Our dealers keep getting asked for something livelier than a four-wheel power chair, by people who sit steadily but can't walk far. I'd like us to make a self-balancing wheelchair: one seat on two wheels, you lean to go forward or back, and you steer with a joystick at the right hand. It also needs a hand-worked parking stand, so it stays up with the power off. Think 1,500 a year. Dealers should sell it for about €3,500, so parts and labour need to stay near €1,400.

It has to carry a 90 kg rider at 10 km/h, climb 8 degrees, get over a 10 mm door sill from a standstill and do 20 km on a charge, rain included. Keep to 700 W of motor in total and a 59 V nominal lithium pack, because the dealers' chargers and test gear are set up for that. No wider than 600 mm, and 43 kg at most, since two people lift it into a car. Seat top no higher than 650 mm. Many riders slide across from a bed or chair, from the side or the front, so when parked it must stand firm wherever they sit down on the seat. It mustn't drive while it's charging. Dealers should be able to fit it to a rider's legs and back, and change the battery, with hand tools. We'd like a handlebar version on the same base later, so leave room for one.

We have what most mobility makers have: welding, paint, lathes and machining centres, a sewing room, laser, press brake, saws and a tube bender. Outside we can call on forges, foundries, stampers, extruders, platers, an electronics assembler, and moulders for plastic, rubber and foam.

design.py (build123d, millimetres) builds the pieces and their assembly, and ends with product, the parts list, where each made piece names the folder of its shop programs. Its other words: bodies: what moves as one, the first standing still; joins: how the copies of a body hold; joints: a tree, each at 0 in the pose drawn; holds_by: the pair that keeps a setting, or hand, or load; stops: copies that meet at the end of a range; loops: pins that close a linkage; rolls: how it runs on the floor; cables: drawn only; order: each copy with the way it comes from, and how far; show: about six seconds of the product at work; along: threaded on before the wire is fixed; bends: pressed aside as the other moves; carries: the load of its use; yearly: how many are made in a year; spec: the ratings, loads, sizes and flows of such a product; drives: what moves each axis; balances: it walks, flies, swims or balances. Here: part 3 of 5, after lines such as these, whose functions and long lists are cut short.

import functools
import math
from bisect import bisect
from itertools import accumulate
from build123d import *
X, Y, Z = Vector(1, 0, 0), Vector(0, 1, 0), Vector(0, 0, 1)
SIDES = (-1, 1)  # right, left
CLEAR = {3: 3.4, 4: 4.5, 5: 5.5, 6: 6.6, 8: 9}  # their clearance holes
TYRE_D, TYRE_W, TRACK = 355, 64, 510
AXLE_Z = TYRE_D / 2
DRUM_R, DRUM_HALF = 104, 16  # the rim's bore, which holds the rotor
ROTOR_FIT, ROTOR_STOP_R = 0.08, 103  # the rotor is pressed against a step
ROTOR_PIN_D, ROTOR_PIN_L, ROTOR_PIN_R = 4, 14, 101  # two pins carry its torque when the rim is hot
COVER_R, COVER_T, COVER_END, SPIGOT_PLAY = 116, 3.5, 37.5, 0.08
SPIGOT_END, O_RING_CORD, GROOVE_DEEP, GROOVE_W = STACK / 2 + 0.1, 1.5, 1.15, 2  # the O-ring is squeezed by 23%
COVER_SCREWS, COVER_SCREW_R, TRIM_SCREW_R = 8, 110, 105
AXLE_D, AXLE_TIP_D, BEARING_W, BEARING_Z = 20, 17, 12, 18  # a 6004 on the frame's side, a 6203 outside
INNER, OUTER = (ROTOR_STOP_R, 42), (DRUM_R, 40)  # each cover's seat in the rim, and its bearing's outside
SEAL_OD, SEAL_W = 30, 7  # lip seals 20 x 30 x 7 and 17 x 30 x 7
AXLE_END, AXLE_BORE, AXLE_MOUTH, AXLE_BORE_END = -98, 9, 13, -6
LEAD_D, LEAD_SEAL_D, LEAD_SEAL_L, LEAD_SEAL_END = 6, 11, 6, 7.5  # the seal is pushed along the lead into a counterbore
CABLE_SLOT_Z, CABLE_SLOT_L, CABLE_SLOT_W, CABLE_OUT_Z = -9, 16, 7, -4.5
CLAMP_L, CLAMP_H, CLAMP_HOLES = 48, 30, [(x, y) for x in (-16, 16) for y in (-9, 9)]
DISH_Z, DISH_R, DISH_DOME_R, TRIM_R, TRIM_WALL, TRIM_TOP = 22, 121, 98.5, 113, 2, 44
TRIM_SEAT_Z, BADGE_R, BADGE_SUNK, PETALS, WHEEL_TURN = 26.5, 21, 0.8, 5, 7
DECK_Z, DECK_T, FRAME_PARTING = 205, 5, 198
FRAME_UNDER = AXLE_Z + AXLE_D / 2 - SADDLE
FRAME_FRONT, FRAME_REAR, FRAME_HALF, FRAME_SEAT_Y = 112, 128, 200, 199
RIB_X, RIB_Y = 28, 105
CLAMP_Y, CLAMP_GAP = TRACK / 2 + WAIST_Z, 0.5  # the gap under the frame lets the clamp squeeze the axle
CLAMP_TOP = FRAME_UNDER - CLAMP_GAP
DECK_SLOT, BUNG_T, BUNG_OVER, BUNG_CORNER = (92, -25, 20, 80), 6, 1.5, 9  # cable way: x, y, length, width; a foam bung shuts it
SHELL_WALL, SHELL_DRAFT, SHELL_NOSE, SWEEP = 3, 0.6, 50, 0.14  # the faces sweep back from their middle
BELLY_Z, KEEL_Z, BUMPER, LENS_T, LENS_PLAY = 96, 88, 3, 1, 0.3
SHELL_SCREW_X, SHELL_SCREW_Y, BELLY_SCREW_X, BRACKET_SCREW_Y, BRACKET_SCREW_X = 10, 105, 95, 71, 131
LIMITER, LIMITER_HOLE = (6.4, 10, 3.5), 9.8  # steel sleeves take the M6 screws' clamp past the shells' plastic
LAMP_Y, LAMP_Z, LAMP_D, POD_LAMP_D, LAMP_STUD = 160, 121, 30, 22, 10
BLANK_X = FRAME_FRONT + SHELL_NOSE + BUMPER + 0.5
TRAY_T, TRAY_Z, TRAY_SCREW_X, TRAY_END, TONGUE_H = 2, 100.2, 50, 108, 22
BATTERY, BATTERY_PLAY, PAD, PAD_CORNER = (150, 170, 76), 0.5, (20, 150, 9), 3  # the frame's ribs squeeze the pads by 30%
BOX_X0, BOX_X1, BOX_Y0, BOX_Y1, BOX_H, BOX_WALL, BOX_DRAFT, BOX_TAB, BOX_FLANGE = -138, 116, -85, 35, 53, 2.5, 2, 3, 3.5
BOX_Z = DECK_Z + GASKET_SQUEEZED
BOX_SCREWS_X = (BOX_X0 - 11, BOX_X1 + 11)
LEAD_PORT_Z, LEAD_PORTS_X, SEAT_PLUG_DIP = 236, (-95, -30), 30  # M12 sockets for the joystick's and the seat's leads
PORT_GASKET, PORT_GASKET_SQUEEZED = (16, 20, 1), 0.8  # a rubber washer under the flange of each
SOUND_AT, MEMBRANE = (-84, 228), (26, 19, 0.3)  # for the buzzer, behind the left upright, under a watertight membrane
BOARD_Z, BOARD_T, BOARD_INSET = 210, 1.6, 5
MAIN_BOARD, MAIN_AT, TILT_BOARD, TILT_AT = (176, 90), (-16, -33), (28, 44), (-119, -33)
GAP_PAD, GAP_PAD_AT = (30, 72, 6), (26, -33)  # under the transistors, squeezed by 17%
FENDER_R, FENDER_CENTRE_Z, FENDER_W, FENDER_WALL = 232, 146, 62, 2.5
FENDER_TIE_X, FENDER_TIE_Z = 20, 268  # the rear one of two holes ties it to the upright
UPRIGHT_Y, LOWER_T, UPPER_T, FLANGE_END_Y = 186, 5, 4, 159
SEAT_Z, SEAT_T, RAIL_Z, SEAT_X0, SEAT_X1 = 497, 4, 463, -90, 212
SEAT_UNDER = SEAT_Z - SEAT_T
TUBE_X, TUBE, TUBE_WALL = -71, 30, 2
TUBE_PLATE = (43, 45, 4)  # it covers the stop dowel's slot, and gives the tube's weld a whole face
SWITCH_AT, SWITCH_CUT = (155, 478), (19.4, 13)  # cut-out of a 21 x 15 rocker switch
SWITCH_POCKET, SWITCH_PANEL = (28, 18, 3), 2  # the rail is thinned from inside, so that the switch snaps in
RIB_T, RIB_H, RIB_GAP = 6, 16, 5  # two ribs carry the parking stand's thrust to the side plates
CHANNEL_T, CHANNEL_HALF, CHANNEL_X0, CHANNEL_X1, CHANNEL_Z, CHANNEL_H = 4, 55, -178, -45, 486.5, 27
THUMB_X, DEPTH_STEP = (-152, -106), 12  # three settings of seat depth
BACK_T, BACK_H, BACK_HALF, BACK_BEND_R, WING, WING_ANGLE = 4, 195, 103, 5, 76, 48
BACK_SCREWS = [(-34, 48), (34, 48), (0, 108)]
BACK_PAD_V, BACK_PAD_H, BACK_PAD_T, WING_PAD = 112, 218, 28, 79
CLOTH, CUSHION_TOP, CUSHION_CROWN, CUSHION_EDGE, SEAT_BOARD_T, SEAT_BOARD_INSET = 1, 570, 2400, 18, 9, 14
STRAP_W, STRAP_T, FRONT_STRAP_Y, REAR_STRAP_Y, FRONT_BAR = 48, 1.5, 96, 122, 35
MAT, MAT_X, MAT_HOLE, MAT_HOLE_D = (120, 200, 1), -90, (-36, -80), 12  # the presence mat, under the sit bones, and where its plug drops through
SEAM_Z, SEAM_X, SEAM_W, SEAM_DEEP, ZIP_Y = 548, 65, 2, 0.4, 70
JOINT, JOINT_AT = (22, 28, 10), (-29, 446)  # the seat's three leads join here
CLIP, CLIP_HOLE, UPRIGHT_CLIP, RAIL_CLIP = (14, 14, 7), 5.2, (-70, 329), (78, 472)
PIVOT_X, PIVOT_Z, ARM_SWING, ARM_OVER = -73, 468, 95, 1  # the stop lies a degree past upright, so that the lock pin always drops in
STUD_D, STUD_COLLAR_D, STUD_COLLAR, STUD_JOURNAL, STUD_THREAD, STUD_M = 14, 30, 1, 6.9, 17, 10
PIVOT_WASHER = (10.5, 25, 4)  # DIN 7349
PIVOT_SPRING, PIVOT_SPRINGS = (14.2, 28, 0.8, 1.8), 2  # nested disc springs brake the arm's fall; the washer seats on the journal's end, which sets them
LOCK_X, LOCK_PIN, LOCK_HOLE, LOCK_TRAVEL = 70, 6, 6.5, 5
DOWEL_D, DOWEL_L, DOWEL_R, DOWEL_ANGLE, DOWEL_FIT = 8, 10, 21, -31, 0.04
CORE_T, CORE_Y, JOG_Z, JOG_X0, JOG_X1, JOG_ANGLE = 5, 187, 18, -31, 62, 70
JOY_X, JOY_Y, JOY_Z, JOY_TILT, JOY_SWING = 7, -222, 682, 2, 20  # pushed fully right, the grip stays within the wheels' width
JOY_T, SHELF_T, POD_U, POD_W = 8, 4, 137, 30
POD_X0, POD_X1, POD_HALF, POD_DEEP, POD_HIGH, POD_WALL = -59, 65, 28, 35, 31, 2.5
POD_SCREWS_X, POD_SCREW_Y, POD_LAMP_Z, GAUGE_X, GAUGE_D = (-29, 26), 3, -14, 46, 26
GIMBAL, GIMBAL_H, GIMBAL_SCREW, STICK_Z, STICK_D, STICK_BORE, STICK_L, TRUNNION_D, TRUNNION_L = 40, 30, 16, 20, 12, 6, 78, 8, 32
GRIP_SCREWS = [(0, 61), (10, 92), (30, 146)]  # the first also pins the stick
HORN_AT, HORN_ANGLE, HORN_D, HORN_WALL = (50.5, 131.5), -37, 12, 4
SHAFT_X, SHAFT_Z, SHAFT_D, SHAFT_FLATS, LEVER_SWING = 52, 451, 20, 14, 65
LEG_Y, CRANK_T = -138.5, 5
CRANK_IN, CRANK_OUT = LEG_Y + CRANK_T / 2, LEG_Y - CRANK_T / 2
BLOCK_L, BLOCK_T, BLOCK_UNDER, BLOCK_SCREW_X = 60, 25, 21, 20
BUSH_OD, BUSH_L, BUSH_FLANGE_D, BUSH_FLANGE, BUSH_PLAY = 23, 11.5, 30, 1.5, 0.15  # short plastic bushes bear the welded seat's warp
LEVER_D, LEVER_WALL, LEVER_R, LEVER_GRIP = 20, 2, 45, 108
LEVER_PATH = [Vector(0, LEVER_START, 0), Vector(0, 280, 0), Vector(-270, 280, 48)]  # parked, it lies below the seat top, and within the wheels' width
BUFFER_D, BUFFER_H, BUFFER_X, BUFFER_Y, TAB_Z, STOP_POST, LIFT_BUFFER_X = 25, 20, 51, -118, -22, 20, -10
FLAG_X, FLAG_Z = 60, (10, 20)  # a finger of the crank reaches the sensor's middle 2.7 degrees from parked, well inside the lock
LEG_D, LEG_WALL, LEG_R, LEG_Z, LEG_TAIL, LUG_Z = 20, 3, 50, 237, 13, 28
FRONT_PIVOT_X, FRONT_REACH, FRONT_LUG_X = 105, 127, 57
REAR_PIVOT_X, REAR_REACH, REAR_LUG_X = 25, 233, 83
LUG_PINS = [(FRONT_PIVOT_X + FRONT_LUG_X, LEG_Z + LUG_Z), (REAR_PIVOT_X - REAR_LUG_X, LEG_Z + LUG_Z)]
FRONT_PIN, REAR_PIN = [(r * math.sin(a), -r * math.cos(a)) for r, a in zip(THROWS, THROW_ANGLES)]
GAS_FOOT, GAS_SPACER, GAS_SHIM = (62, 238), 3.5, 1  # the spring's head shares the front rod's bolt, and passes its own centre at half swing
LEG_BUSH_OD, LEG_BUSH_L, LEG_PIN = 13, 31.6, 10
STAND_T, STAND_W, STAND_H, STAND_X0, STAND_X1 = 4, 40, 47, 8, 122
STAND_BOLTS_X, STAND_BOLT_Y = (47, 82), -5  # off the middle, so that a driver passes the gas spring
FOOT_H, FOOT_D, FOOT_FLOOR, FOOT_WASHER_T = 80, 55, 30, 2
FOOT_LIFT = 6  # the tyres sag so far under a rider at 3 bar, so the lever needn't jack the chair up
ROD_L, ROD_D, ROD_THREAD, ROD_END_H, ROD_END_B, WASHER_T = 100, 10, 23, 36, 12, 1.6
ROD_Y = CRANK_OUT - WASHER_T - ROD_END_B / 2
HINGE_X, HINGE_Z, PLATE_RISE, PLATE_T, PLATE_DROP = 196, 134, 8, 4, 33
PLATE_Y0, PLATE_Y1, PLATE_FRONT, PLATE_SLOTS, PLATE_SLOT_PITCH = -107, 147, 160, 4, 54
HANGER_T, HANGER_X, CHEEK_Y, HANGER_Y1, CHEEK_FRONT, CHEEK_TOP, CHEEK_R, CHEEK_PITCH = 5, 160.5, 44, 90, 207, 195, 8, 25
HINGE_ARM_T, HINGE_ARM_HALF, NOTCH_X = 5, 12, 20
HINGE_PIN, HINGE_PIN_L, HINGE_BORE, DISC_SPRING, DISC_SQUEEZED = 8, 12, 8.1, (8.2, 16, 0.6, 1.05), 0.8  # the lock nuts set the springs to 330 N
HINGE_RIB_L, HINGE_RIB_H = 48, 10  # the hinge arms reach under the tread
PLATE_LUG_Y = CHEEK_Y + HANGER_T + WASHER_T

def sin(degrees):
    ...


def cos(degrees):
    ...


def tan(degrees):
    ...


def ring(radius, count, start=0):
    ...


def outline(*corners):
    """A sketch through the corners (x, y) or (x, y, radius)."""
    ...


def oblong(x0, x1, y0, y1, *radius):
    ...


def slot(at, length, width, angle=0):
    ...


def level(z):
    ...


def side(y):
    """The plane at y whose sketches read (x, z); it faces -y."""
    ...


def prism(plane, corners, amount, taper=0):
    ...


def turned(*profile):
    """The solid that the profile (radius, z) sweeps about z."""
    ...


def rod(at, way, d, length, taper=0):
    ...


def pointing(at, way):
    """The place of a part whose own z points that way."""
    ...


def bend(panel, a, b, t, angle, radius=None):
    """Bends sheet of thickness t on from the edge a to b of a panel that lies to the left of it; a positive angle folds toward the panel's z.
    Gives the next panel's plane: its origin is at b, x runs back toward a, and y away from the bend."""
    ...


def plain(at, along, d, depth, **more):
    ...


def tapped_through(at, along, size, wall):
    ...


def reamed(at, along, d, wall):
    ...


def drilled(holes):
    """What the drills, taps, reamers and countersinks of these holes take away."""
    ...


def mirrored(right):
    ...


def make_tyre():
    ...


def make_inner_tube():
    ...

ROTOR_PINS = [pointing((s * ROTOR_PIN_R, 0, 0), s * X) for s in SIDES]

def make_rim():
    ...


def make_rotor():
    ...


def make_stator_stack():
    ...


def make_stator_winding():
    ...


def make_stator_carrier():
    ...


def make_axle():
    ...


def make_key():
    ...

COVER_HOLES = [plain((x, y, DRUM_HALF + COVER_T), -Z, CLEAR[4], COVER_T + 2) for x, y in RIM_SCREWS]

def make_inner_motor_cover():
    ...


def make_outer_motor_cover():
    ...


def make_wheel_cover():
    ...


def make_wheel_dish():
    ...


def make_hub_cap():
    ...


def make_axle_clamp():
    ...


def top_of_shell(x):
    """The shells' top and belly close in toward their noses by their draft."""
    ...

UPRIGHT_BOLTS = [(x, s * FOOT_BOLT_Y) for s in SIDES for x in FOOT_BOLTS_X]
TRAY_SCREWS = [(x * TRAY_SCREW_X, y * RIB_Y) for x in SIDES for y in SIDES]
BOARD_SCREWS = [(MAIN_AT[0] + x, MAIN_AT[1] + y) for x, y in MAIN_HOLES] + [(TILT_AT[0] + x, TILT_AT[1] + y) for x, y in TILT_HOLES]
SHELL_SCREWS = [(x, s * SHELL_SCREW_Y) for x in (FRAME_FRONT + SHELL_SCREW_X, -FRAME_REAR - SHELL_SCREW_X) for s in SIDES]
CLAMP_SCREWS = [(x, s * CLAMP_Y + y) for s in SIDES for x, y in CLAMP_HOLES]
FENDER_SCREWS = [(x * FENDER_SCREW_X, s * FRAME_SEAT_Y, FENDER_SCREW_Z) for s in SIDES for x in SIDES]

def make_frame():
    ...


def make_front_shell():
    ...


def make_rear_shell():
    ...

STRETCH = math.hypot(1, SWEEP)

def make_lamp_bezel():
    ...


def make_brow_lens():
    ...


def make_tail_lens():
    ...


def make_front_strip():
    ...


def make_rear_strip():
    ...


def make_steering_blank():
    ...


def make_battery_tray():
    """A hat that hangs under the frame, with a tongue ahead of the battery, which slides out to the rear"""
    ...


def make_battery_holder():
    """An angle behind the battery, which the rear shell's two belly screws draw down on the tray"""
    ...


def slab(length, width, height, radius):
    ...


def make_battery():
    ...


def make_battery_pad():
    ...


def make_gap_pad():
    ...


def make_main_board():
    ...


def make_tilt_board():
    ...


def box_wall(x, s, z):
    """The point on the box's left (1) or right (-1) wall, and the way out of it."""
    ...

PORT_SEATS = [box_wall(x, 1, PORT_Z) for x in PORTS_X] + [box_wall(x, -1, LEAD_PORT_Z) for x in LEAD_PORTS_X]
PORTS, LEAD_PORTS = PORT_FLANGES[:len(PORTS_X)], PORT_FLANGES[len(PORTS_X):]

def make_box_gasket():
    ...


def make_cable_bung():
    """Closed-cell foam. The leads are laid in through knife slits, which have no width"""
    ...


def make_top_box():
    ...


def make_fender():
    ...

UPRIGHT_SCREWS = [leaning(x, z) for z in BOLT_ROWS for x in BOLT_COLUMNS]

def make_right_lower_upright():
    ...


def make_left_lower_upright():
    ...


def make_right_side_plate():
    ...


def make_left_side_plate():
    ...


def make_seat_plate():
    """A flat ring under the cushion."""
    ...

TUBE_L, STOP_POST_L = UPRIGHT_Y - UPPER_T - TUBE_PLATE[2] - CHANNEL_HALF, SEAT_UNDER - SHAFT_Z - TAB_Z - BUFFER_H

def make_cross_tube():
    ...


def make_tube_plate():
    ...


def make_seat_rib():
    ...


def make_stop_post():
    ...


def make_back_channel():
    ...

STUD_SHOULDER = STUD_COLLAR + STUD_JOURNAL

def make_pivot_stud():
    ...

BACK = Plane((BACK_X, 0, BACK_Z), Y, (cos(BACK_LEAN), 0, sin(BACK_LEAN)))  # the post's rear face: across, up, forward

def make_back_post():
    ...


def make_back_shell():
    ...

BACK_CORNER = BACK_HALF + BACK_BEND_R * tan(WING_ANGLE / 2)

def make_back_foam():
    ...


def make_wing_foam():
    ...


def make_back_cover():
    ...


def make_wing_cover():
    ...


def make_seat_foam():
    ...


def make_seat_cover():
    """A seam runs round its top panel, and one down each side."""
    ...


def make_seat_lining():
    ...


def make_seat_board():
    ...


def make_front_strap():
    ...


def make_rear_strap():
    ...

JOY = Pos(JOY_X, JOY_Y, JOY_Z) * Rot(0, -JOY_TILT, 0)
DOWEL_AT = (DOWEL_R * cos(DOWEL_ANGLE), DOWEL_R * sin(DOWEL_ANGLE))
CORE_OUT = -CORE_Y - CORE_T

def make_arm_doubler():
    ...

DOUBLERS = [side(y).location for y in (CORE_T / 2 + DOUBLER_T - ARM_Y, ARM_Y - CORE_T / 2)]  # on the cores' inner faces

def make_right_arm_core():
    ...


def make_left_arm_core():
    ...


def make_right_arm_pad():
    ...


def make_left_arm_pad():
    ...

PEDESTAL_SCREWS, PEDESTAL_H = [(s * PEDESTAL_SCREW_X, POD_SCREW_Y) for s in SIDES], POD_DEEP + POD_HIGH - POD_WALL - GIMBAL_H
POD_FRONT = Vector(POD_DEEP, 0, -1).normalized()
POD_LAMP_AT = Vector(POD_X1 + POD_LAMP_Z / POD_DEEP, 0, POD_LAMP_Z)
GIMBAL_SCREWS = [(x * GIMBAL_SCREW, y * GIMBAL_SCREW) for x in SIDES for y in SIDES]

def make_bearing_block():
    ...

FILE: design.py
def bent_bar(path, radius, d, wall=0):
    with BuildPart() as bar:
        with BuildLine() as line:
            FilletPolyline(*path, radius=radius)
        with BuildSketch(Plane(path[0], z_dir=path[1] - path[0])):
            Circle(d / 2)
            if wall:
                Circle(d / 2 - wall, mode=Mode.SUBTRACT)
        sweep(path=line.line)
    return bar.part


def make_lever():
    return bent_bar(LEVER_PATH, LEVER_R, LEVER_D, LEVER_WALL)


CRANK_HOLES = [plain((x, CRANK_IN, z), -Y, 8.1, CRANK_T + 4) for x, z in (FRONT_PIN, REAR_PIN)]
CRANK_HEEL = SEAT_UNDER - BUFFER_H - SHAFT_Z  # the rear edge lies so far from the shaft, and meets the lift buffer flat


def make_crank():
    t, plate, root = CRANK_T, side(CRANK_IN), TAB_Z - 2 * CRANK_T
    heel = [((z * cos(LEVER_SWING) - CRANK_HEEL) / sin(LEVER_SWING), z, 14) for z in (FLAG_Z[1], -80)]
    with BuildPart() as crank:
        with BuildSketch(plate):
            add(outline(*heel, (BUFFER_X + 17, -80, 22), (BUFFER_X + 17, root), (30, root, 2.5), (30, -6, 5), (17, FLAG_Z[0], 2.5), *[(FLAG_X, z, 2) for z in FLAG_Z]))
            add(Circle(SHAFT_D / 2 + 0.1, mode=Mode.PRIVATE) & Rectangle(2 * SHAFT_D, SHAFT_FLATS + 0.2, mode=Mode.PRIVATE), mode=Mode.SUBTRACT)
        extrude(amount=t)
        panel, long = bend(plate, (BUFFER_X + 17, root), (BUFFER_X - 15, root), t, -90), BUFFER_Y + 15 - CRANK_IN - t
        extrude(panel * outline((0, 0), (32, 0), (32, long, 6), (0, long, 6)), t)
        add(rod((BUFFER_X, BUFFER_Y, TAB_Z), -Z, CLEAR[6], t), mode=Mode.SUBTRACT)
        add(drilled(CRANK_HOLES), mode=Mode.SUBTRACT)
    return crank.part


ROD_PROFILE = [(3.1, -ROD_L / 2), (4, 0.9 - ROD_L / 2), (4, ROD_THREAD - ROD_L / 2), (ROD_D / 2, ROD_THREAD + 1 - ROD_L / 2)]


def make_link_rod():
    return turned((0, -ROD_L / 2), *ROD_PROFILE, *[(r, -z) for r, z in ROD_PROFILE[::-1]], (0, ROD_L / 2))


LEG_HOLES = [reamed((0, -LEG_D / 2, 0), Y, LEG_BUSH_OD, LEG_D)]


def leg_path(reach):
    """From the tail behind the pivot, out and down into the foot."""
    return [Vector(-LEG_TAIL, 0, 0), Vector(reach, 0, 0), Vector(reach, 0, FOOT_LIFT + FOOT_FLOOR + FOOT_WASHER_T - LEG_Z)]


def leg(reach):
    with BuildPart() as part:
        add(bent_bar(leg_path(reach), LEG_R, LEG_D, LEG_WALL))
        add(drilled(LEG_HOLES), mode=Mode.SUBTRACT)
    return part.part


def make_front_leg():
    return leg(FRONT_REACH)


def make_rear_leg():
    return leg(REAR_REACH)


LUG_HOLES = [plain((0, 0, CRANK_T), -Z, 8.1, CRANK_T + 4)]


def make_leg_lug():
    base = LEG_D / 2 - LUG_Z
    with BuildPart() as lug:
        extrude(outline((-20, base), (20, base), (12.5, 13, 12), (-12.5, 13, 12)), CRANK_T)
        add(drilled(LUG_HOLES), mode=Mode.SUBTRACT)
    return lug.part


LEG_BUSH_PROFILE = [(LEG_BUSH_OD / 2 - 0.4, 0), (LEG_BUSH_OD / 2 + 0.04, 1), (LEG_BUSH_OD / 2 + 0.04, LEG_BUSH_L)]
LEG_BUSH_BORE = LEG_PIN + 0.1


def make_leg_bush():
    return turned((LEG_BUSH_BORE / 2, 0), *LEG_BUSH_PROFILE, (LEG_BUSH_BORE / 2, LEG_BUSH_L))


STAND_HOLES = [*[reamed((x, -STAND_W / 2, LEG_Z - DECK_Z), Y, LEG_PIN, STAND_W) for x in (FRONT_PIVOT_X, REAR_PIVOT_X)], *[plain((x, STAND_BOLT_Y, 0), Z, CLEAR[8], STAND_T + 4) for x in STAND_BOLTS_X],
               plain((GAS_FOOT[0], -STAND_W / 2, GAS_FOOT[1] - DECK_Z), Y, 11, STAND_T + 5), tapped_through((GAS_FOOT[0], STAND_W / 2, GAS_FOOT[1] - DECK_Z), -Y, 5, STAND_T)]


def make_leg_bracket():
    t, half, long = STAND_T, STAND_W / 2 - 2 * STAND_T, STAND_X1 - STAND_X0
    with BuildPart() as bracket:
        extrude(outline(*oblong(STAND_X0, STAND_X1, -half, half)), t)
        for a, b in (((STAND_X0, -half), (STAND_X1, -half)), ((STAND_X1, half), (STAND_X0, half))):
            panel, high = bend(Plane.XY, a, b, t, 90), STAND_H - 2 * t
            extrude(panel * outline((0, 0), (long, 0), (long, high, 8), (0, high, 8)), t)
        add(drilled(STAND_HOLES), mode=Mode.SUBTRACT)
    return bracket.part


FOOT_OUTSIDE = [(FOOT_D / 2 - 0.5, 0, 2), (FOOT_D / 2, 19, 2), (22.5, 20), (22, 25), (19, 25.5), (19, 29.5), (22.5, 30, 1), (22.5, 33, 1), (18.5, 34), (13.5, FOOT_H, 1)]
FOOT_BORE = [(LEG_D / 2 - 0.35, FOOT_H), (LEG_D / 2 - 0.35, FOOT_FLOOR), (0, FOOT_FLOOR)]
FOOT_TREAD = [(0, 14), (7, 14), (7.5, 0), (11.5, 0), (12, 18), (15.5, 18), (16, 0)]


def make_foot():
    return turned(*FOOT_TREAD, *FOOT_OUTSIDE, *FOOT_BORE)


# ================================================================ footplate
HEEL_R, HEEL_BEND, HEEL_L = 5, 100, 14  # the heel tabs lean off the brackets, and bear on them with their bends, far below the hinge
HEEL_X = -(HINGE_X - HANGER_X - HANGER_T - HEEL_R - PLATE_T + (PLATE_DROP - HEEL_R) * sin(PLATE_RISE)) / cos(PLATE_RISE)
CHEEK_CORNER = Vector(CHEEK_FRONT - CHEEK_R - HINGE_X, CHEEK_TOP - CHEEK_R - HINGE_Z)
PLATE_FOLD = 90 - PLATE_RISE + math.degrees(math.atan2(CHEEK_CORNER.Y, CHEEK_CORNER.X) - math.acos((PLATE_DROP - CHEEK_R) / CHEEK_CORNER.length))  # until it leans on the cheeks


def make_footplate():
    t, tread, inner, middle = PLATE_T, level(-PLATE_DROP - PLATE_T), PLATE_LUG_Y + HINGE_ARM_T, (PLATE_Y0 + PLATE_Y1) / 2
    with BuildPart() as plate:
        with BuildSketch(tread):
            add(outline((HEEL_X, PLATE_Y0 + 12, 3), (25, PLATE_Y0, 20), (PLATE_FRONT, PLATE_Y0, 18), (PLATE_FRONT, PLATE_Y1, 18), (25, PLATE_Y1, 20), (HEEL_X, 100, 6),
                        (HEEL_X, inner), (NOTCH_X, inner), (NOTCH_X, -inner), (HEEL_X, -inner)))
            add([slot((92, middle + (k - (PLATE_SLOTS - 1) / 2) * PLATE_SLOT_PITCH), 86, 14) for k in range(PLATE_SLOTS)], mode=Mode.SUBTRACT)
        extrude(amount=t)
        for s in SIDES:
            ends = [(HEEL_X, s * (inner + 5)), (HEEL_X, s * (HANGER_Y1 - 1))][::-s]
            panel, wide = bend(tread, *ends, t, HEEL_BEND, HEEL_R), HANGER_Y1 - inner - 6
            extrude(panel * outline((0, 0), (wide, 0), (wide, HEEL_L, 4), (0, HEEL_L, 4)), t)
    return plate.part


ARM_BORE = [plain((0, 0, HINGE_ARM_T), -Z, HINGE_BORE, HINGE_ARM_T + 4)]


def make_hinge_arm():
    half, top, under = HINGE_ARM_HALF, -PLATE_DROP, -PLATE_DROP - PLATE_T
    with BuildPart() as arm:
        with BuildSketch():
            add(outline((-half, half, 9), (half, half, 9), (half, top, 7), (NOTCH_X, top), (NOTCH_X, under), (HINGE_RIB_L, under), (HINGE_RIB_L, under - 3),
                        (2 * half, under - HINGE_RIB_H, 20), (-half, under - HINGE_RIB_H, 8)))
        extrude(amount=HINGE_ARM_T)
        add(drilled(ARM_BORE), mode=Mode.SUBTRACT)
    return arm.part


HANGER_TOP, HANGER_UNDER = top_of_shell(BRACKET_SCREW_X - LIMITER[1] / 2) - SHELL_WALL + LIMITER[2], TRAY_Z - LIMITER[2]  # both flanges bear on the sleeves
CHEEK_HOLES = [plain((HINGE_X, -CHEEK_Y, HINGE_Z + k * CHEEK_PITCH), -Y, HINGE_BORE, HANGER_T + 4) for k in range(3)]


def make_right_footplate_bracket():
    t, web = HANGER_T, Plane.YZ.offset(HANGER_X)
    y0, y1, z0, z1 = -HANGER_Y1, -CHEEK_Y - 2 * t, HANGER_UNDER + t, HANGER_TOP - t
    with BuildPart() as bracket:
        extrude(web * outline(*oblong(y0, y1, z0, z1)), t)
        wide = y1 - y0 - t
        for a, b, end in (((y0, z0), (y1 - t, z0), BELLY_SCREW_X - 12), ((y1 - t, z1), (y0, z1), BOX_X1 + BOX_FLANGE + 2)):
            panel, long = bend(web, a, b, t, -90), HANGER_X - t - end
            extrude(panel * outline((0, 0), (wide, 0), (wide, long, 5), (0, long, 5)), t)
        low = HINGE_Z - 26
        panel, tall, out = bend(web, (y1, low), (y1, CHEEK_TOP), t, 90), CHEEK_TOP - low, CHEEK_FRONT - HANGER_X - 2 * t
        extrude(panel * outline((0, 0), (tall, 0), (tall, out, CHEEK_R), (0, out, CHEEK_R)), t)
        add(drilled(CHEEK_HOLES), mode=Mode.SUBTRACT)
        add([rod((x, -BRACKET_SCREW_Y, z), Z, CLEAR[6], t) for x, z in ((BRACKET_SCREW_X, HANGER_TOP), (BELLY_SCREW_X, HANGER_UNDER - t))], mode=Mode.SUBTRACT)
    return bracket.part


def make_left_footplate_bracket():
    return mirrored(make_right_footplate_bracket())


# ================================================================ bought parts
AF = {5: 8, 6: 10, 8: 13, 10: 16}


def hexagon(across, z, height):
    return prism(level(z), ring(across / 2 / cos(30), 6), height)


@functools.cache
def screw(kind, d, length):
    """A standard screw: the origin is where its head bears, and its shank points down."""
    tip = [(d / 2, -length + 0.8 * d), (0.1 * d, -length), (0, -length)] if kind == "TAPPING" else [(d / 2, 0.1 * d - length), (0.4 * d, -length), (0, -length)]
    if kind == "ISO4762":
        r, top = {5: 4.25, 6: 5, 8: 6.5}[d], d
        head = [(r - 0.1 * d, top), (r, 0.9 * d), (r, 0), (d / 2, 0)]
    elif kind == "ISO7380":
        r, top = {3: 2.85, 4: 3.8, 5: 4.75, 6: 5.25, 8: 7}[d], 0.55 * d
        head = [(0.4 * d, top), (0.85 * r, 0.6 * top, 0.7 * d), (r, 0.15 * top), (r, 0), (d / 2, 0)]
    elif kind == "ISO10642":
        top, head = 0, [(1.12 * d, 0), (d / 2, -0.62 * d)]
    elif kind == "TAPPING":
        top = 0.83 * d
        head = [(0.6 * d, top), (0.95 * d, 0.5 * d), (0.95 * d, 0), (d / 2, 0)]
    else:
        top, head = 0, [(d / 2, 0)]
    with BuildPart() as part:
        add(turned((0, top), *head, *tip))
        if kind == "ISO4017":
            add(hexagon(AF[d], 0, 0.66 * d))
        elif kind == "TAPPING":
            add([prism(level(top - 0.5 * d), oblong(-a, a, -b, b), d) for a, b in ((0.45 * d, 0.1 * d), (0.1 * d, 0.45 * d))], mode=Mode.SUBTRACT)
        else:
            key = {3: 2, 4: 2.5, 5: 3, 6: 4, 8: 5}[d] + (kind == "ISO4762")
            add(hexagon(key, top - 0.35 * d, d), mode=Mode.SUBTRACT)
    return part.part


@functools.cache
def nut(d, height, collar=0):
    with BuildPart() as part:
        add(hexagon(AF[d], 0, height))
        if collar:
            add(rod((0, 0, height), Z, AF[d] - 0.7, collar, 20))
        add(rod((0, 0, 0), Z, d, height + collar), mode=Mode.SUBTRACT)
    return part.part


@functools.cache
def sleeve(bore, outside, length):
    return turned(*oblong(bore / 2, outside / 2, 0, length))


def shoulder_screw(d, length, thread, thread_length, head, head_height):
    """ISO 7379"""
    with BuildPart() as part:
        add(turned((0, head_height), (head / 2, head_height, 0.5), (head / 2, 0), (d / 2 - 0.01, 0), (d / 2 - 0.01, -length), (thread / 2, -length), (thread / 2, -length - thread_length, 0.5), (0, -length - thread_length)))
        add(hexagon(d / 2, 0.4 * head_height, head_height), mode=Mode.SUBTRACT)
    return part.part


def make_thumb_screw():
    return turned((0, 5), (12, 5, 0.5), (12, 0, 0.5), (3, 0), (3, -10, 0.5), (0, -10))


def make_clinch_nut():
    return turned((3, -0.9), (4.35, -0.9), (4.35, 0), (5.5, 0), (5.5, 4), (3, 4))


def make_dowel():
    return turned((0, 0), (DOWEL_D / 2, 0, 0.4), (DOWEL_D / 2, DOWEL_L, 0.4), (0, DOWEL_L))


def make_cable_sleeve():
    """It guards the motor's lead where that bends through the axle's slot, and is bedded there in silicone"""
    bend_r = 3 * LEAD_D
    with BuildPart() as guard:
        with BuildSketch(Plane((0, bend_r, CABLE_OUT_Z), X, Y)):
            Circle(LEAD_D / 2 + 0.45)
            Circle(LEAD_D / 2 + 0.05, mode=Mode.SUBTRACT)
        revolve(axis=Axis((0, bend_r, CABLE_OUT_Z - bend_r), X), revolution_arc=55)
    return guard.part


def shaft_seal(d):
    r, out = d / 2, SEAL_OD / 2
    return turned((r + 1.5, 0), (out, 0, 0.6), (out, SEAL_W, 0.6), (out - 1.7, SEAL_W), (out - 1.7, 2), (r + 2.2, 2), (r + 2.5, 6.5), (r + 1.5, 6.5), (r, 5))


def o_ring(bore):
    with BuildPart() as cord:
        Torus(bore - GROOVE_DEEP / 2, O_RING_CORD / 2)
    return cord.part


def make_disc_spring(bore, outside, t, high):
    return turned((outside / 2, 0), (outside / 2, t), (bore / 2, high), (bore / 2, high - t))


def make_cable_clip():
    with BuildPart() as clip:
        add(slab(*CLIP, 2))
        add(rod((0, -CLIP[1], CLIP[2] / 2), Y, CLIP_HOLE, 2 * CLIP[1]), mode=Mode.SUBTRACT)
    return clip.part


MAT_PLUG_D, MAT_PLUG_L, MAT_PLUG_IN, MAT_PLUG_X = 8.5, 18, 6, -5


def make_harness_joint():
    with BuildPart() as joint:
        add(slab(*JOINT, 1.5))
        add(rod((MAT_PLUG_X, JOINT[1] / 2, JOINT[2] / 2), -Y, MAT_PLUG_D - 2, MAT_PLUG_IN), mode=Mode.SUBTRACT)
    return joint.part


def make_mat_plug():
    r = MAT_PLUG_D / 2
    return turned((0, -MAT_PLUG_IN), (r - 1, -MAT_PLUG_IN, 0.5), (r - 1, 0), (r, 0), (r, 11), (2.5, MAT_PLUG_L), (0, MAT_PLUG_L))

def make_zip():
    """Closed, with its slider at one end."""
    with BuildPart() as zip_:
        add([slab(2 * ZIP_Y + 12, 7, 1.2, 0.5), Pos(ZIP_Y, 0) * slab(10, 6, 3, 1.5)])
        extrude(Plane.YZ.offset(ZIP_Y) * slot((0, 9), 17, 4.5, 90), 0.7, both=True)
    return zip_.part


def make_cable_tie():
    with BuildPart() as tie:
        add([sleeve(5.1, 7.1, 2.5), prism(level(-1), oblong(3, 7, -2.2, 2.2), 4.5)])
    return tie.part


def make_leg_plug():
    r = LEG_D / 2 - LEG_WALL + 0.35  # over its ribs
    return turned((0, 1.5), (LEG_D / 2 - 1, 1.5, 1), (LEG_D / 2 - 1, 0), (r, 0), (r, -5), (r - 1, -6), (r - 2, -6), (r - 2, 0), (0, 0))


def make_shaft_bush():
    r = (SHAFT_D + BUSH_PLAY) / 2
    return turned((r, BUSH_FLANGE), (BUSH_FLANGE_D / 2, BUSH_FLANGE), (BUSH_FLANGE_D / 2, 0), (BUSH_OD / 2, 0), (BUSH_OD / 2, BUSH_FLANGE - BUSH_L), (r, BUSH_FLANGE - BUSH_L))


def make_buffer():
    return turned((3, 0), (BUFFER_D / 2, 0, 0.5), (BUFFER_D / 2, BUFFER_H, 1.5), (0, BUFFER_H), (0, 8), (3, 8))


def make_leg_sensor():
    return turned((0, 0), (4, 0, 0.4), (4, 34), (3, 36), (0, 36))


def make_lever_grip():
    r = LEVER_D / 2 - 0.4
    ribs = [p for z in range(14, 90, 8) for p in ((14.5, z), (14.5, z + 6), (13.8, z + 7))]
    return turned((r, 0), (17, 0, 1), (17, 4, 1), (14, 8), *ribs, (15, 98), (19, 101, 3), (19, 112, 8), (0, LEVER_GRIP + 9), (0, LEVER_GRIP), (r, LEVER_GRIP))


ROD_BALL = 15.9


def make_rod_end():
    with BuildPart() as body:
        Cylinder(11, 9, rotation=(90, 0, 0))
        fillet(body.edges().filter_by(GeomType.CIRCLE), 1.3)
        add([rod((0, 0, -ROD_END_H), Z, 12.5, ROD_END_H - 9.5), hexagon(14, -ROD_END_H, 5)])
        add(rod((0, 0, -ROD_END_H), Z, 8, 16), mode=Mode.SUBTRACT)
        Sphere(ROD_BALL / 2 + 0.03, mode=Mode.SUBTRACT)
    return body.part


def make_rod_end_ball():
    with BuildPart() as ball:
        Sphere(ROD_BALL / 2)
        Box(ROD_BALL + 1, ROD_END_B, ROD_BALL + 1, mode=Mode.INTERSECT)
        Cylinder(4, ROD_END_B, rotation=(90, 0, 0), mode=Mode.SUBTRACT)
    return ball.part


GAS_EYE_T, GAS_NECK, GAS_BODY, GAS_L, GAS_STROKE = 6, 16, 90, 185, 60


def gas_eye():
    with BuildPart() as eye:
        Cylinder(6, GAS_EYE_T, rotation=(90, 0, 0))
        Box(9.6, GAS_EYE_T, GAS_NECK - 3, align=(Align.CENTER, Align.CENTER, Align.MIN))
        add(rod((0, 0, GAS_NECK - 3), Z, 10, 3))
        Cylinder(3.05, GAS_EYE_T, rotation=(90, 0, 0), mode=Mode.SUBTRACT)
    return eye.part


def make_gas_tube():
    end = GAS_NECK + GAS_BODY
    with BuildPart() as tube:
        add([gas_eye(), turned((0, GAS_NECK), (7.5, GAS_NECK, 2), (7.5, end, 1.5), (3.1, end), (3.1, GAS_NECK + 6), (0, GAS_NECK + 6))])
    return tube.part


def make_gas_rod():
    """With a swivel eye."""
    neck = 26
    with BuildPart() as part:
        Cylinder(11, 9, rotation=(90, 0, 0))
        fillet(part.edges().filter_by(GeomType.CIRCLE), 1.3)
        add([rod((0, 0, 9.5), Z, 10, neck - 9.5), rod((0, 0, neck), Z, 6, GAS_L - neck - GAS_NECK - 8 - GAS_STROKE)])
        Sphere(ROD_BALL / 2 + 0.03, mode=Mode.SUBTRACT)
    return part.part


def make_lock_body():
    with BuildPart() as body:
        add([rod((0, 0, 0), -Z, 10, CORE_T), hexagon(13, 0, 4)])
        add(rod((0, 0, -CORE_T), Z, LOCK_PIN + 0.06, 10), mode=Mode.SUBTRACT)
    return body.part


def make_lock_pin():
    r, tip = LOCK_PIN / 2, -CORE_T - LOCK_TRAVEL
    return turned((0, tip), (r, tip, 0.5), (r, 4.1), (6, 4.1), (6, 9, 2), (11, 12, 1), (11, 17, 2), (0, 17.5))


def make_rocker_switch():
    length, width = SWITCH_CUT
    with BuildPart() as switch:
        add(slab(21, 15, 2, 1))
        extrude(outline(*oblong(-length / 2 + 0.2, length / 2 - 0.2, -width / 2 + 0.15, width / 2 - 0.15)), -12.5)
        extrude(Plane.XZ * outline((-8, 2), (8, 2), (8, 5.5), (0, 3.5), (-8, 3)), 5, both=True)
        for s in SIDES:  # snap wedges and tabs
            extrude(Plane.XZ * outline((s * 9.4, -SWITCH_PANEL), (s * 10.2, -SWITCH_PANEL - 0.1), (s * 9.4, -8)), 3, both=True)
            extrude(level(-12.5) * outline(*oblong(s * 3.5 - 0.4, s * 3.5 + 0.4, -2.4, 2.4)), -7.5)
    return switch.part


def lamp(d):
    r = LAMP_STUD / 2
    return turned((0, 5.5), (d / 4, 5.5, 6), (d / 2 - 2.5, 3.5), (d / 2, 3.5, 1), (d / 2, 0), (r, 0), (r, -12), (0, -12))


def make_socket():
    """GX16 panel socket under its dust cap"""
    return turned((0, 11), (10.5, 11, 2), (10.5, 2), (9.5, 2), (9.5, 0), (8, 0), (8, -10), (5, -10), (5, -14), (0, -14))


def make_start_button():
    return turned((0, 2.5), (6, 2.5), (6.3, 1.8), (9, 1.8, 0.8), (9, 0), (8, 0), (8, -14), (0, -14))


def make_panel_nut():
    with BuildPart() as part:
        add(hexagon(19, 0, 3))
        add(rod((0, 0, 0), Z, 16, 3), mode=Mode.SUBTRACT)
    return part.part


LEAD_SOCKET_TAIL, LEAD_PLUG_IN, LEAD_PLUG_TURN, LEAD_PLUG_ARM = 19, 4.5, 26, 29


def make_lead_socket():
    """M12 panel socket, IEC 61076-2-101"""
    return turned((6, 4), (10, 4, 0.4), (10, 0), (8, 0), (8, -15), (3.5, -15), (3.5, -LEAD_SOCKET_TAIL), (0, -LEAD_SOCKET_TAIL), (0, -5), (6, -5))


def make_lead_plug():
    """Its ring turns on it"""
    with BuildPart() as plug:
        add(turned((0, 0), (6, 0, 0.4), (6, 8.5), (10, 8.5), (10, 14), (9.5, 14), (9.5, LEAD_PLUG_TURN + 9.5, 5), (0, LEAD_PLUG_TURN + 9.5)))
        add(pointing((0, 0, LEAD_PLUG_TURN), X) * turned((0, 0), (8, 0), (8, LEAD_PLUG_ARM - 10), (7, LEAD_PLUG_ARM - 10), (6, LEAD_PLUG_ARM, 1), (0, LEAD_PLUG_ARM)))
    return plug.part


def make_gimbal():
    roof, fork = POD_HIGH - POD_WALL, STICK_D / 2 + 1.1
    gate = (roof - STICK_Z) * tan(JOY_SWING) + STICK_D / 2 / cos(JOY_SWING)  # the stick stops on this edge
    with BuildPart() as body:
        extrude(level(roof) * outline(*oblong(-GIMBAL / 2, GIMBAL / 2, -GIMBAL / 2, GIMBAL / 2, 3)), -GIMBAL_H)
        extrude(level(roof) * outline(*oblong(-fork, fork, -gate, gate)), STICK_Z - 8 - roof, mode=Mode.SUBTRACT)
        add([rod((-TRUNNION_L / 2 - 0.5, 0, STICK_Z), X, TRUNNION_D + 0.1, TRUNNION_L + 1)] + [rod((x, y, roof), -Z, 3, 8) for x, y in GIMBAL_SCREWS], mode=Mode.SUBTRACT)
        add([rod((x, y, roof - GIMBAL_H), Z, 6, 15) for x, y in PEDESTAL_SCREWS], mode=Mode.SUBTRACT)
    return body.part


def make_stick():
    with BuildPart() as stick:
        add([rod((0, 0, 0), Z, STICK_D, STICK_L), rod((-TRUNNION_L / 2, 0, 0), X, TRUNNION_D, TRUNNION_L), rod((-STICK_D / 2 - 1, 0, 0), X, STICK_D + 1, STICK_D + 2)])
        add([rod((0, -STICK_D, GRIP_SCREWS[0][1]), Y, 3, 2 * STICK_D), rod((0, 0, STICK_L), -Z, STICK_BORE, STICK_L - 10)], mode=Mode.SUBTRACT)
    return stick.part


def make_boot():
    folds = [(19, 0), (19, 5), (13, 6.5), (16, 8.5), (11, 10.5), (13, 12.3), (STICK_D / 2 - 0.3, 14.5)]
    return turned(*folds, (STICK_D / 2 - 0.3, 13.3), *[(r - 1.8, z - 0.2 * bool(z)) for r, z in folds[-2::-1]])


def make_gauge():
    return turned((0, 0), (GAUGE_D / 2, 0), (GAUGE_D / 2, 6, 2), (GAUGE_D / 2 - 3, 6.5), (GAUGE_D / 2 - 3.5, 5.5), (0, 5.5))


def make_horn_button():
    return turned((0, 4), (4, 4, 1), (4, 2.5), (7, 2.5, 1), (7, 0), (HORN_D / 2, 0), (HORN_D / 2, -HORN_WALL), (7, -HORN_WALL), (7, -HORN_WALL - 2), (5, -HORN_WALL - 2), (5, -11), (0, -11))


def make_seat_mat():
    return slab(*MAT, 10)


# ================================================================ where things stand
FLIP, ABOUT = Rot(180, 0, 0), Rot(0, 0, 180)
HUBS = [Plane((0, s * TRACK / 2, AXLE_Z), -s * X, s * Y).location for s in SIDES]
WHEELS = [hub * Rot(0, 0, WHEEL_TURN) for hub in HUBS]
INSIDES = [wheel * FLIP for wheel in WHEELS]
WHEEL_FACES = [face for pair in zip(INSIDES, WHEELS) for face in pair]
ENDS = [(Location(), FRAME_FRONT), (ABOUT, FRAME_REAR)]
ARM, SHAFT = Pos(PIVOT_X, 0, PIVOT_Z), Pos(SHAFT_X, 0, SHAFT_Z)
POD = JOY * Pos(POD_U, 0, POD_W)
STICK = POD * Pos(0, 0, STICK_Z)
BACK_PAD = BACK.location * Pos(0, BACK_PAD_V, 0)
WINGS = [BACK_PAD * turn * Pos(BACK_CORNER, 0, 0) * Rot(0, -WING_ANGLE, 0) for turn in (ABOUT, Location())]
CUSHION_AT = Pos(0, 0, SEAT_Z + CLOTH)
LEGS = [Pos(FRONT_PIVOT_X, LEG_Y, LEG_Z), Pos(REAR_PIVOT_X, LEG_Y, LEG_Z) * ABOUT]
LEG_PIVOTS = [(FRONT_PIVOT_X, LEG_Z), (REAR_PIVOT_X, LEG_Z)]
CRANK_PINS = [(SHAFT_X + x, SHAFT_Z + z) for x, z in (FRONT_PIN, REAR_PIN)]
ROD_PINS = CRANK_PINS + LUG_PINS
GAS_HEAD, GAS_Y = CRANK_PINS[0], CRANK_IN + GAS_SHIM + ROD_END_B / 2
GAS_WALL_Y = LEG_Y + STAND_W / 2 - STAND_T
LEVER_WAY = (LEVER_PATH[2] - LEVER_PATH[1]).normalized()
STUD_END_Y = UPRIGHT_Y + STUD_SHOULDER
PIVOT_STACK = PIVOT_SPRING[3] + (PIVOT_SPRINGS - 1) * PIVOT_SPRING[2]  # the nested springs' free height
PIVOT_SPRINGS_Y = [(STUD_END_Y - CORE_OUT - PIVOT_STACK) / 2 + k * PIVOT_SPRING[2] for k in range(PIVOT_SPRINGS)]
FOOTPLATE = Pos(HINGE_X, 0, HINGE_Z) * Rot(0, -PLATE_RISE, 0)
FEET = [at * Pos(reach, 0, FOOT_LIFT - LEG_Z) for at, reach in zip(LEGS, (FRONT_REACH, REAR_REACH))]


def across(point, y, way):
    """At the point (x, z) of the side view and at y, with its own z to the left (1) or to the right (-1)."""
    return Plane((point[0], y, point[1]), X, way * Y).location


def toward(a, b, y):
    """At the point a of the side view, with its own z toward the point b."""
    way = Vector(b[0] - a[0], 0, b[1] - a[1])
    return Plane((a[0], y, a[1]), Y.cross(way), way).location


def on_shell(end, proud, s):
    """The place of a lens in its recess; the right one is the left one turned over."""
    sunk_by = LENS_T * STRETCH * (s > 0)
    return Plane((end + SHELL_NOSE + proud - sunk_by, 0, 0), (-SWEEP, s, 0), (s, SWEEP, 0)).location


LAMPS = [turn * pointing((end + SHELL_NOSE + BUMPER - SWEEP * LAMP_Y, s * LAMP_Y, LAMP_Z), (1, s * SWEEP, 0)) for turn, end in ENDS for s in SIDES]
BELLY_SEATS = [Pos(-BELLY_SCREW_X, s * BRACKET_SCREW_Y, HANGER_UNDER) * FLIP for s in SIDES]
LIMITERS = [Pos(x, s * BRACKET_SCREW_Y, z) for x, z in ((BRACKET_SCREW_X, HANGER_TOP - LIMITER[2]), (BELLY_SCREW_X, HANGER_UNDER), (-BELLY_SCREW_X, HANGER_UNDER)) for s in SIDES]
LEAD_PLUGS = [Plane(at - out * LEAD_PLUG_IN, out.cross(X) * sin(dip) - X * cos(dip), out).location for (at, out), dip in zip(LEAD_PORTS, (90, -SEAT_PLUG_DIP))]
SOUND_PORT = box_wall(SOUND_AT[0], 1, SOUND_AT[1])
PLATE_INSIDE, TIE_AT = UPPER_T - UPRIGHT_Y, (-FENDER_TIE_X, FENDER_TIE_Z)
MAT_PLUG = Pos(JOINT_AT[0] + MAT_PLUG_X, PLATE_INSIDE + JOINT[2] / 2, JOINT_AT[1] + JOINT[1] / 2)
ZIP = BACK_PAD * Plane((0, 11 * tan(2) - BACK_PAD_H / 2, 11), X, (0, -cos(2), sin(2))).location
HINGE_AT, HINGE_OUT = (HINGE_X, HINGE_Z), PLATE_LUG_Y + HINGE_ARM_T
POD_LAMP = POD * pointing(POD_LAMP_AT, POD_FRONT)
ROD_ENDS = [toward(a, b, ROD_Y) * FLIP for a, b in zip(ROD_PINS, LUG_PINS + CRANK_PINS)]

if __name__ == "__main__":
    tyre, inner_tube, rim, rotor, axle, key = make_tyre(), make_inner_tube(), make_rim(), make_rotor(), make_axle(), make_key()
    stack, winding, carrier, clamp, cable_sleeve = make_stator_stack(), make_stator_winding(), make_stator_carrier(), make_axle_clamp(), make_cable_sleeve()
    main_seal, seal, inner_o_ring, outer_o_ring = shaft_seal(AXLE_D), shaft_seal(AXLE_TIP_D), o_ring(ROTOR_STOP_R), o_ring(DRUM_R)
    inner_cover, outer_cover, dish, wheel_cover, hub_cap = make_inner_motor_cover(), make_outer_motor_cover(), make_wheel_dish(), make_wheel_cover(), make_hub_cap()
    bezel, brow, tail, front_strip, rear_strip = make_lamp_bezel(), make_brow_lens(), make_tail_lens(), make_front_strip(), make_rear_strip()
    fender, pad, clinch_nut, round_lamp, socket, panel_nut = make_fender(), make_battery_pad(), make_clinch_nut(), lamp(LAMP_D), make_socket(), make_panel_nut()
    lead_socket, lead_plug, clip, tube_plate, disc_spring = make_lead_socket(), make_lead_plug(), make_cable_clip(), make_tube_plate(), make_disc_spring(*DISC_SPRING)
    tube, stud, thumb_screw, wing_foam, wing_cover = make_cross_tube(), make_pivot_stud(), make_thumb_screw(), make_wing_foam(), make_wing_cover()
    front_strap, rear_strap, dowel, lock_body, lock_pin = make_front_strap(), make_rear_strap(), make_dowel(), make_lock_body(), make_lock_pin()
    block, bush, buffer, link_rod, rod_end, ball = make_bearing_block(), make_shaft_bush(), make_buffer(), make_link_rod(), make_rod_end(), make_rod_end_ball()
    lug, leg_bush, foot, hinge_arm, rib = make_leg_lug(), make_leg_bush(), make_foot(), make_hinge_arm(), make_seat_rib()
    doubler, pivot_spring, pivot_washer, pivot_nut, leg_plug = make_arm_doubler(), make_disc_spring(*PIVOT_SPRING), sleeve(*PIVOT_WASHER), nut(STUD_M, 8.4, 3), make_leg_plug()
    leg_pin, gas_pin, hinge_pin = shoulder_screw(LEG_PIN, STAND_W, 8, 13, 16, 7), shoulder_screw(6, 10, 5, 9.5, 10, 4.5), shoulder_screw(HINGE_PIN, HINGE_PIN_L, 6, 11, 13, 5.5)
    washer, lock_nut_6, lock_nut_8, lamp_nut = sleeve(8.4, 16, WASHER_T), nut(6, 5.2, 1.8), nut(8, 6.8, 2.4), nut(10, 5)
    assembly = Compound(children=[
        Pos() * make_frame(),  # Frame-1
        *[at * tyre for at in WHEELS],  # Tyre
        *[at * inner_tube for at in WHEELS],  # Inner tube
        *[at * rim for at in WHEELS],  # Rim
        *[at * rotor for at in WHEELS],  # Motor rotor
        *[at * pin * sleeve(2.4, ROTOR_PIN_D, ROTOR_PIN_L) for at in WHEELS for pin in ROTOR_PINS],  # Rotor pin
        *[at * stack for at in HUBS],  # Motor stator
        *[at * winding for at in HUBS],  # Motor winding
        *[at * Rot(0, 0, -90) * carrier for at in HUBS],  # Stator carrier
        *[at * axle for at in HUBS],  # Axle
        *[at * key for at in HUBS],  # Axle key
        *[at * Pos(0, 0, AXLE_END + LEAD_SEAL_END - LEAD_SEAL_L) * sleeve(LEAD_D + 0.05, LEAD_SEAL_D + 1, LEAD_SEAL_L) for at in HUBS],  # Cable seal
        *[at * cable_sleeve for at in HUBS],  # Cable sleeve
        *[at * inner_cover for at in INSIDES],  # Inner motor cover
        *[at * outer_cover for at in WHEELS],  # Outer motor cover
        *[at * Pos(0, 0, BEARING_Z) * sleeve(AXLE_D, 27, BEARING_W) for at in INSIDES],  # Main bearing inner ring
        *[at * Pos(0, 0, BEARING_Z) * sleeve(27.6, INNER[1], BEARING_W) for at in INSIDES],  # Main bearing outer ring
        *[at * Pos(0, 0, COVER_END) * FLIP * main_seal for at in INSIDES],  # Main shaft seal
        *[at * Pos(0, 0, DRUM_HALF - GROOVE_W / 2) * inner_o_ring for at in INSIDES],  # Inner O-ring
        *[at * Pos(0, 0, BEARING_Z) * sleeve(AXLE_TIP_D, 24.4, BEARING_W) for at in WHEELS],  # Bearing inner ring
        *[at * Pos(0, 0, BEARING_Z) * sleeve(25, OUTER[1], BEARING_W) for at in WHEELS],  # Bearing outer ring
        *[at * Pos(0, 0, COVER_END) * FLIP * seal for at in WHEELS],  # Shaft seal
        *[at * Pos(0, 0, DRUM_HALF - GROOVE_W / 2) * outer_o_ring for at in WHEELS],  # Cover O-ring
        *[at * Pos(hole["at"]) * screw("ISO7380", 4, 12) for at in WHEEL_FACES for hole in COVER_HOLES],  # Motor cover screw
        *[at * dish for at in WHEELS],  # Wheel dish
        *[at * wheel_cover for at in WHEELS],  # Wheel cover
        *[at * Pos(x, y, TRIM_SEAT_Z) * screw("ISO7380", 3, 6) for at in WHEELS for x, y in ring(TRIM_SCREW_R, COVER_SCREWS)],  # Wheel cover screw
        *[at * Pos(0, 0, TRIM_TOP - BADGE_SUNK) * hub_cap for at in WHEELS],  # Hub cap
        *[Pos(0, s * CLAMP_Y, CLAMP_TOP) * clamp for s in SIDES],  # Axle clamp
        *[Pos(x, y, CLAMP_TOP - CLAMP_H) * FLIP * screw("ISO4762", 6, 45) for x, y in CLAMP_SCREWS],  # Axle clamp screw
        *[Plane((0, s * FRAME_SEAT_Y, FENDER_CENTRE_Z), -s * X, s * Y).location * fender for s in SIDES],  # Fender
        *[across((x, z), y + math.copysign(FENDER_WALL, y), math.copysign(1, y)) * screw("ISO7380", 5, 10) for x, y, z in FENDER_SCREWS],  # Fender screw
        *[across(TIE_AT, s * FRAME_SEAT_Y, -s) * sleeve(4.3, 8, FRAME_SEAT_Y - UPRIGHT_Y - LOWER_T) for s in SIDES],  # Fender spacer
        *[across(TIE_AT, s * UPRIGHT_Y, -s) * screw("TAPPING", 4.2, 25) for s in SIDES],  # Fender tie screw
        Pos(0, 0, TRAY_Z) * make_battery_tray(),  # Battery tray-1
        Pos(0, 0, TRAY_Z + TRAY_T) * make_battery_holder(),  # Battery holder-1
        *[Pos(x * BELLY_SCREW_X, y * BRACKET_SCREW_Y, TRAY_Z + sheets * TRAY_T) * clinch_nut for x, sheets in ((1, 1), (-1, 2)) for y in SIDES],  # Clinch nut
        *[Pos(x, y, FRAME_UNDER - TRAY_T) * FLIP * screw("ISO7380", 5, 10) for x, y in TRAY_SCREWS],  # Tray screw
        Pos(0, 0, TRAY_Z + TRAY_T) * make_battery(),  # Battery-1
        *[Pos(s * RIB_X, 0, TRAY_Z + TRAY_T + BATTERY[2]) * pad for s in SIDES],  # Battery pad
        Pos() * make_front_shell(),  # Front shell-1
        ABOUT * make_rear_shell(),  # Rear shell-1
        *[Pos(x, y, top_of_shell(x - math.copysign(3, x))) * screw("ISO7380", 5, 12) for x, y in SHELL_SCREWS],  # Shell screw
        *[at * sleeve(*LIMITER) for at in LIMITERS],  # Shell sleeve
        *[at * sleeve(6.4, 18, WASHER_T) for at in BELLY_SEATS],  # Belly washer
        *[at * Pos(0, 0, WASHER_T) * screw("ISO7380", 6, 16) for at in BELLY_SEATS],  # Belly screw
        *[turn * on_shell(end, BUMPER, s) * bezel for turn, end in ENDS for s in SIDES],  # Lamp bezel
        *[on_shell(FRAME_FRONT, 0, s) * brow for s in SIDES],  # Brow lens
        *[on_shell(FRAME_FRONT, 0, s) * front_strip for s in SIDES],  # Front strip
        *[ABOUT * on_shell(FRAME_REAR, 0, s) * tail for s in SIDES],  # Tail lens
        *[ABOUT * on_shell(FRAME_REAR, 0, s) * rear_strip for s in SIDES],  # Rear strip
        Plane.YZ.offset(BLANK_X - LENS_T).location * make_steering_blank(),  # Steering blank-1
        *[at * round_lamp for at in LAMPS],  # Lamp
        *[at * Pos(0, 0, -SHELL_WALL / STRETCH) * FLIP * lamp_nut for at in LAMPS],  # Lamp nut
        Pos(*GAP_PAD_AT, DECK_Z) * make_gap_pad(),  # Thermal pad-1
        Pos(*MAIN_AT, BOARD_Z) * make_main_board(),  # Main board-1
        Pos(*TILT_AT, BOARD_Z) * make_tilt_board(),  # Tilt board-1
        *[Pos(x, y, BOARD_Z + BOARD_T) * screw("ISO7380", 3, 8) for x, y in BOARD_SCREWS],  # Board screw
        Pos(*DECK_SLOT[:2], DECK_Z - (DECK_T + BUNG_T) / 2) * make_cable_bung(),  # Cable bung-1
        Pos(0, 0, DECK_Z) * make_box_gasket(),  # Box gasket-1
        Pos(0, 0, BOX_Z) * make_top_box(),  # Top box-1
        Plane(SOUND_PORT[0] - SOUND_PORT[1] * BOX_WALL, X, -SOUND_PORT[1]).location * slab(*MEMBRANE, 3),  # Vent membrane-1
        *[Pos(x, 0, BOX_Z + BOX_TAB) * screw("ISO7380", 5, 12) for x in BOX_SCREWS_X],  # Box screw
        pointing(*PORTS[0]) * socket,  # Charge socket-1
        pointing(*PORTS[1]) * make_start_button(),  # Start button-1
        pointing(*PORTS[2]) * socket,  # Service socket-1
        *[pointing(at - out * 0.1, out) * sleeve(*PORT_GASKET) for at, out in PORT_SEATS],  # Panel gasket
        *[pointing(at - out * (PORT_GASKET_SQUEEZED + BOX_WALL), -out) * panel_nut for at, out in PORTS],  # Panel nut
        *[pointing(at - out * (PORT_GASKET_SQUEEZED + BOX_WALL), -out) * panel_nut for at, out in LEAD_PORTS],  # Socket nut
        pointing(*LEAD_PORTS[0]) * lead_socket,  # Joystick socket-1
        pointing(*LEAD_PORTS[1]) * lead_socket,  # Seat socket-1
        LEAD_PLUGS[0] * lead_plug,  # Joystick plug-1
        LEAD_PLUGS[1] * lead_plug,  # Seat plug-1
        Pos() * make_right_lower_upright(),  # Right lower upright-1
        Pos() * make_left_lower_upright(),  # Left lower upright-1
        *[Pos(x, y, DECK_Z + LOWER_T) * screw("ISO4762", 8, 20) for x, y in UPRIGHT_BOLTS],  # Upright bolt
        Pos() * make_right_side_plate(),  # Right side plate-1
        Pos() * make_left_side_plate(),  # Left side plate-1
        *[across(p, s * (UPRIGHT_Y + LOWER_T), s) * screw("ISO10642", 6, 20) for s in SIDES for p in UPRIGHT_SCREWS],  # Height screw
        *[across(p, s * (UPRIGHT_Y - UPPER_T), -s) * lock_nut_6 for s in SIDES for p in UPRIGHT_SCREWS],  # Height nut
        Pos(0, 0, SEAT_UNDER) * make_seat_plate(),  # Seat plate-1
        *[across((TUBE_X, SEAT_UNDER - TUBE / 2), s * CHANNEL_HALF, s) * tube for s in SIDES],  # Cross tube
        *[across((TUBE_X + (TUBE_PLATE[0] - TUBE) / 2, SEAT_UNDER - TUBE_PLATE[1] / 2), s * PLATE_INSIDE, s) * tube_plate for s in SIDES[::-1]],  # Tube plate
        *[Pos(SHAFT_X + s * (BLOCK_L / 2 + RIB_GAP + RIB_T / 2), 0, SEAT_UNDER) * rib for s in SIDES],  # Seat rib
        Pos(0, 0, CHANNEL_Z) * make_back_channel(),  # Back channel-1
        Pos(SHAFT_X + BUFFER_X, BUFFER_Y, SEAT_UNDER - STOP_POST_L) * make_stop_post(),  # Stop post-1
        *[across((PIVOT_X, PIVOT_Z), s * UPRIGHT_Y, s) * stud for s in SIDES],  # Pivot stud
        across(SWITCH_AT, -UPRIGHT_Y, -1) * make_rocker_switch(),  # Power switch-1
        across(JOINT_AT, PLATE_INSIDE + JOINT[2], -1) * make_harness_joint(),  # Harness joint-1
        MAT_PLUG * make_mat_plug(),  # Mat plug-1
        *[across(p, PLATE_INSIDE, 1) * Rot(0, 0, turn) * clip for p, turn in ((UPRIGHT_CLIP, 0), (RAIL_CLIP, 90))],  # Cable clip
        Pos() * make_back_post(),  # Back post-1
        *[Pos(x, 0, CHANNEL_Z - CHANNEL_T) * FLIP * thumb_screw for x in THUMB_X],  # Thumb screw
        BACK.location * make_back_shell(),  # Back shell-1
        *[BACK.location * Pos(u, v, -BACK_T) * FLIP * screw("ISO10642", 5, 10) for u, v in BACK_SCREWS],  # Back screw
        BACK_PAD * make_back_foam(),  # Back foam-1
        BACK_PAD * make_back_cover(),  # Back cover-1
        ZIP * make_zip(),  # Zip-1
        *[at * wing_foam for at in WINGS],  # Wing foam
        *[at * wing_cover for at in WINGS],  # Wing cover
        Pos(0, 0, SEAT_Z) * make_seat_lining(),  # Seat lining-1
        CUSHION_AT * make_seat_board(),  # Seat board-1
        CUSHION_AT * Pos(MAT_X, 0, SEAT_BOARD_T) * make_seat_mat(),  # Presence mat-1
        CUSHION_AT * make_seat_foam(),  # Seat foam-1
        CUSHION_AT * make_seat_cover(),  # Seat cover-1
        *[Pos(0, s * FRONT_STRAP_Y, SEAT_Z) * front_strap for s in SIDES],  # Front strap
        *[Pos(0, s * REAR_STRAP_Y, SEAT_Z) * rear_strap for s in SIDES],  # Rear strap
        ARM * make_right_arm_core(),  # Right arm core-1
        ARM * make_left_arm_core(),  # Left arm core-1
        *[ARM * at * doubler for at in DOUBLERS],  # Arm doubler
        ARM * make_right_arm_pad(),  # Right arm pad-1

        ARM * make_left_arm_pad(),  # Left arm pad-1
        *[ARM * across(DOWEL_AT, s * (0.5 - CORE_OUT), -s) * dowel for s in SIDES],  # Stop dowel
        *[ARM * across((LOCK_X, 0), -s * CORE_OUT, s) * lock_body for s in SIDES],  # Arm lock body
        *[ARM * across((LOCK_X, 0), -s * CORE_OUT, s) * lock_pin for s in SIDES],  # Arm lock pin
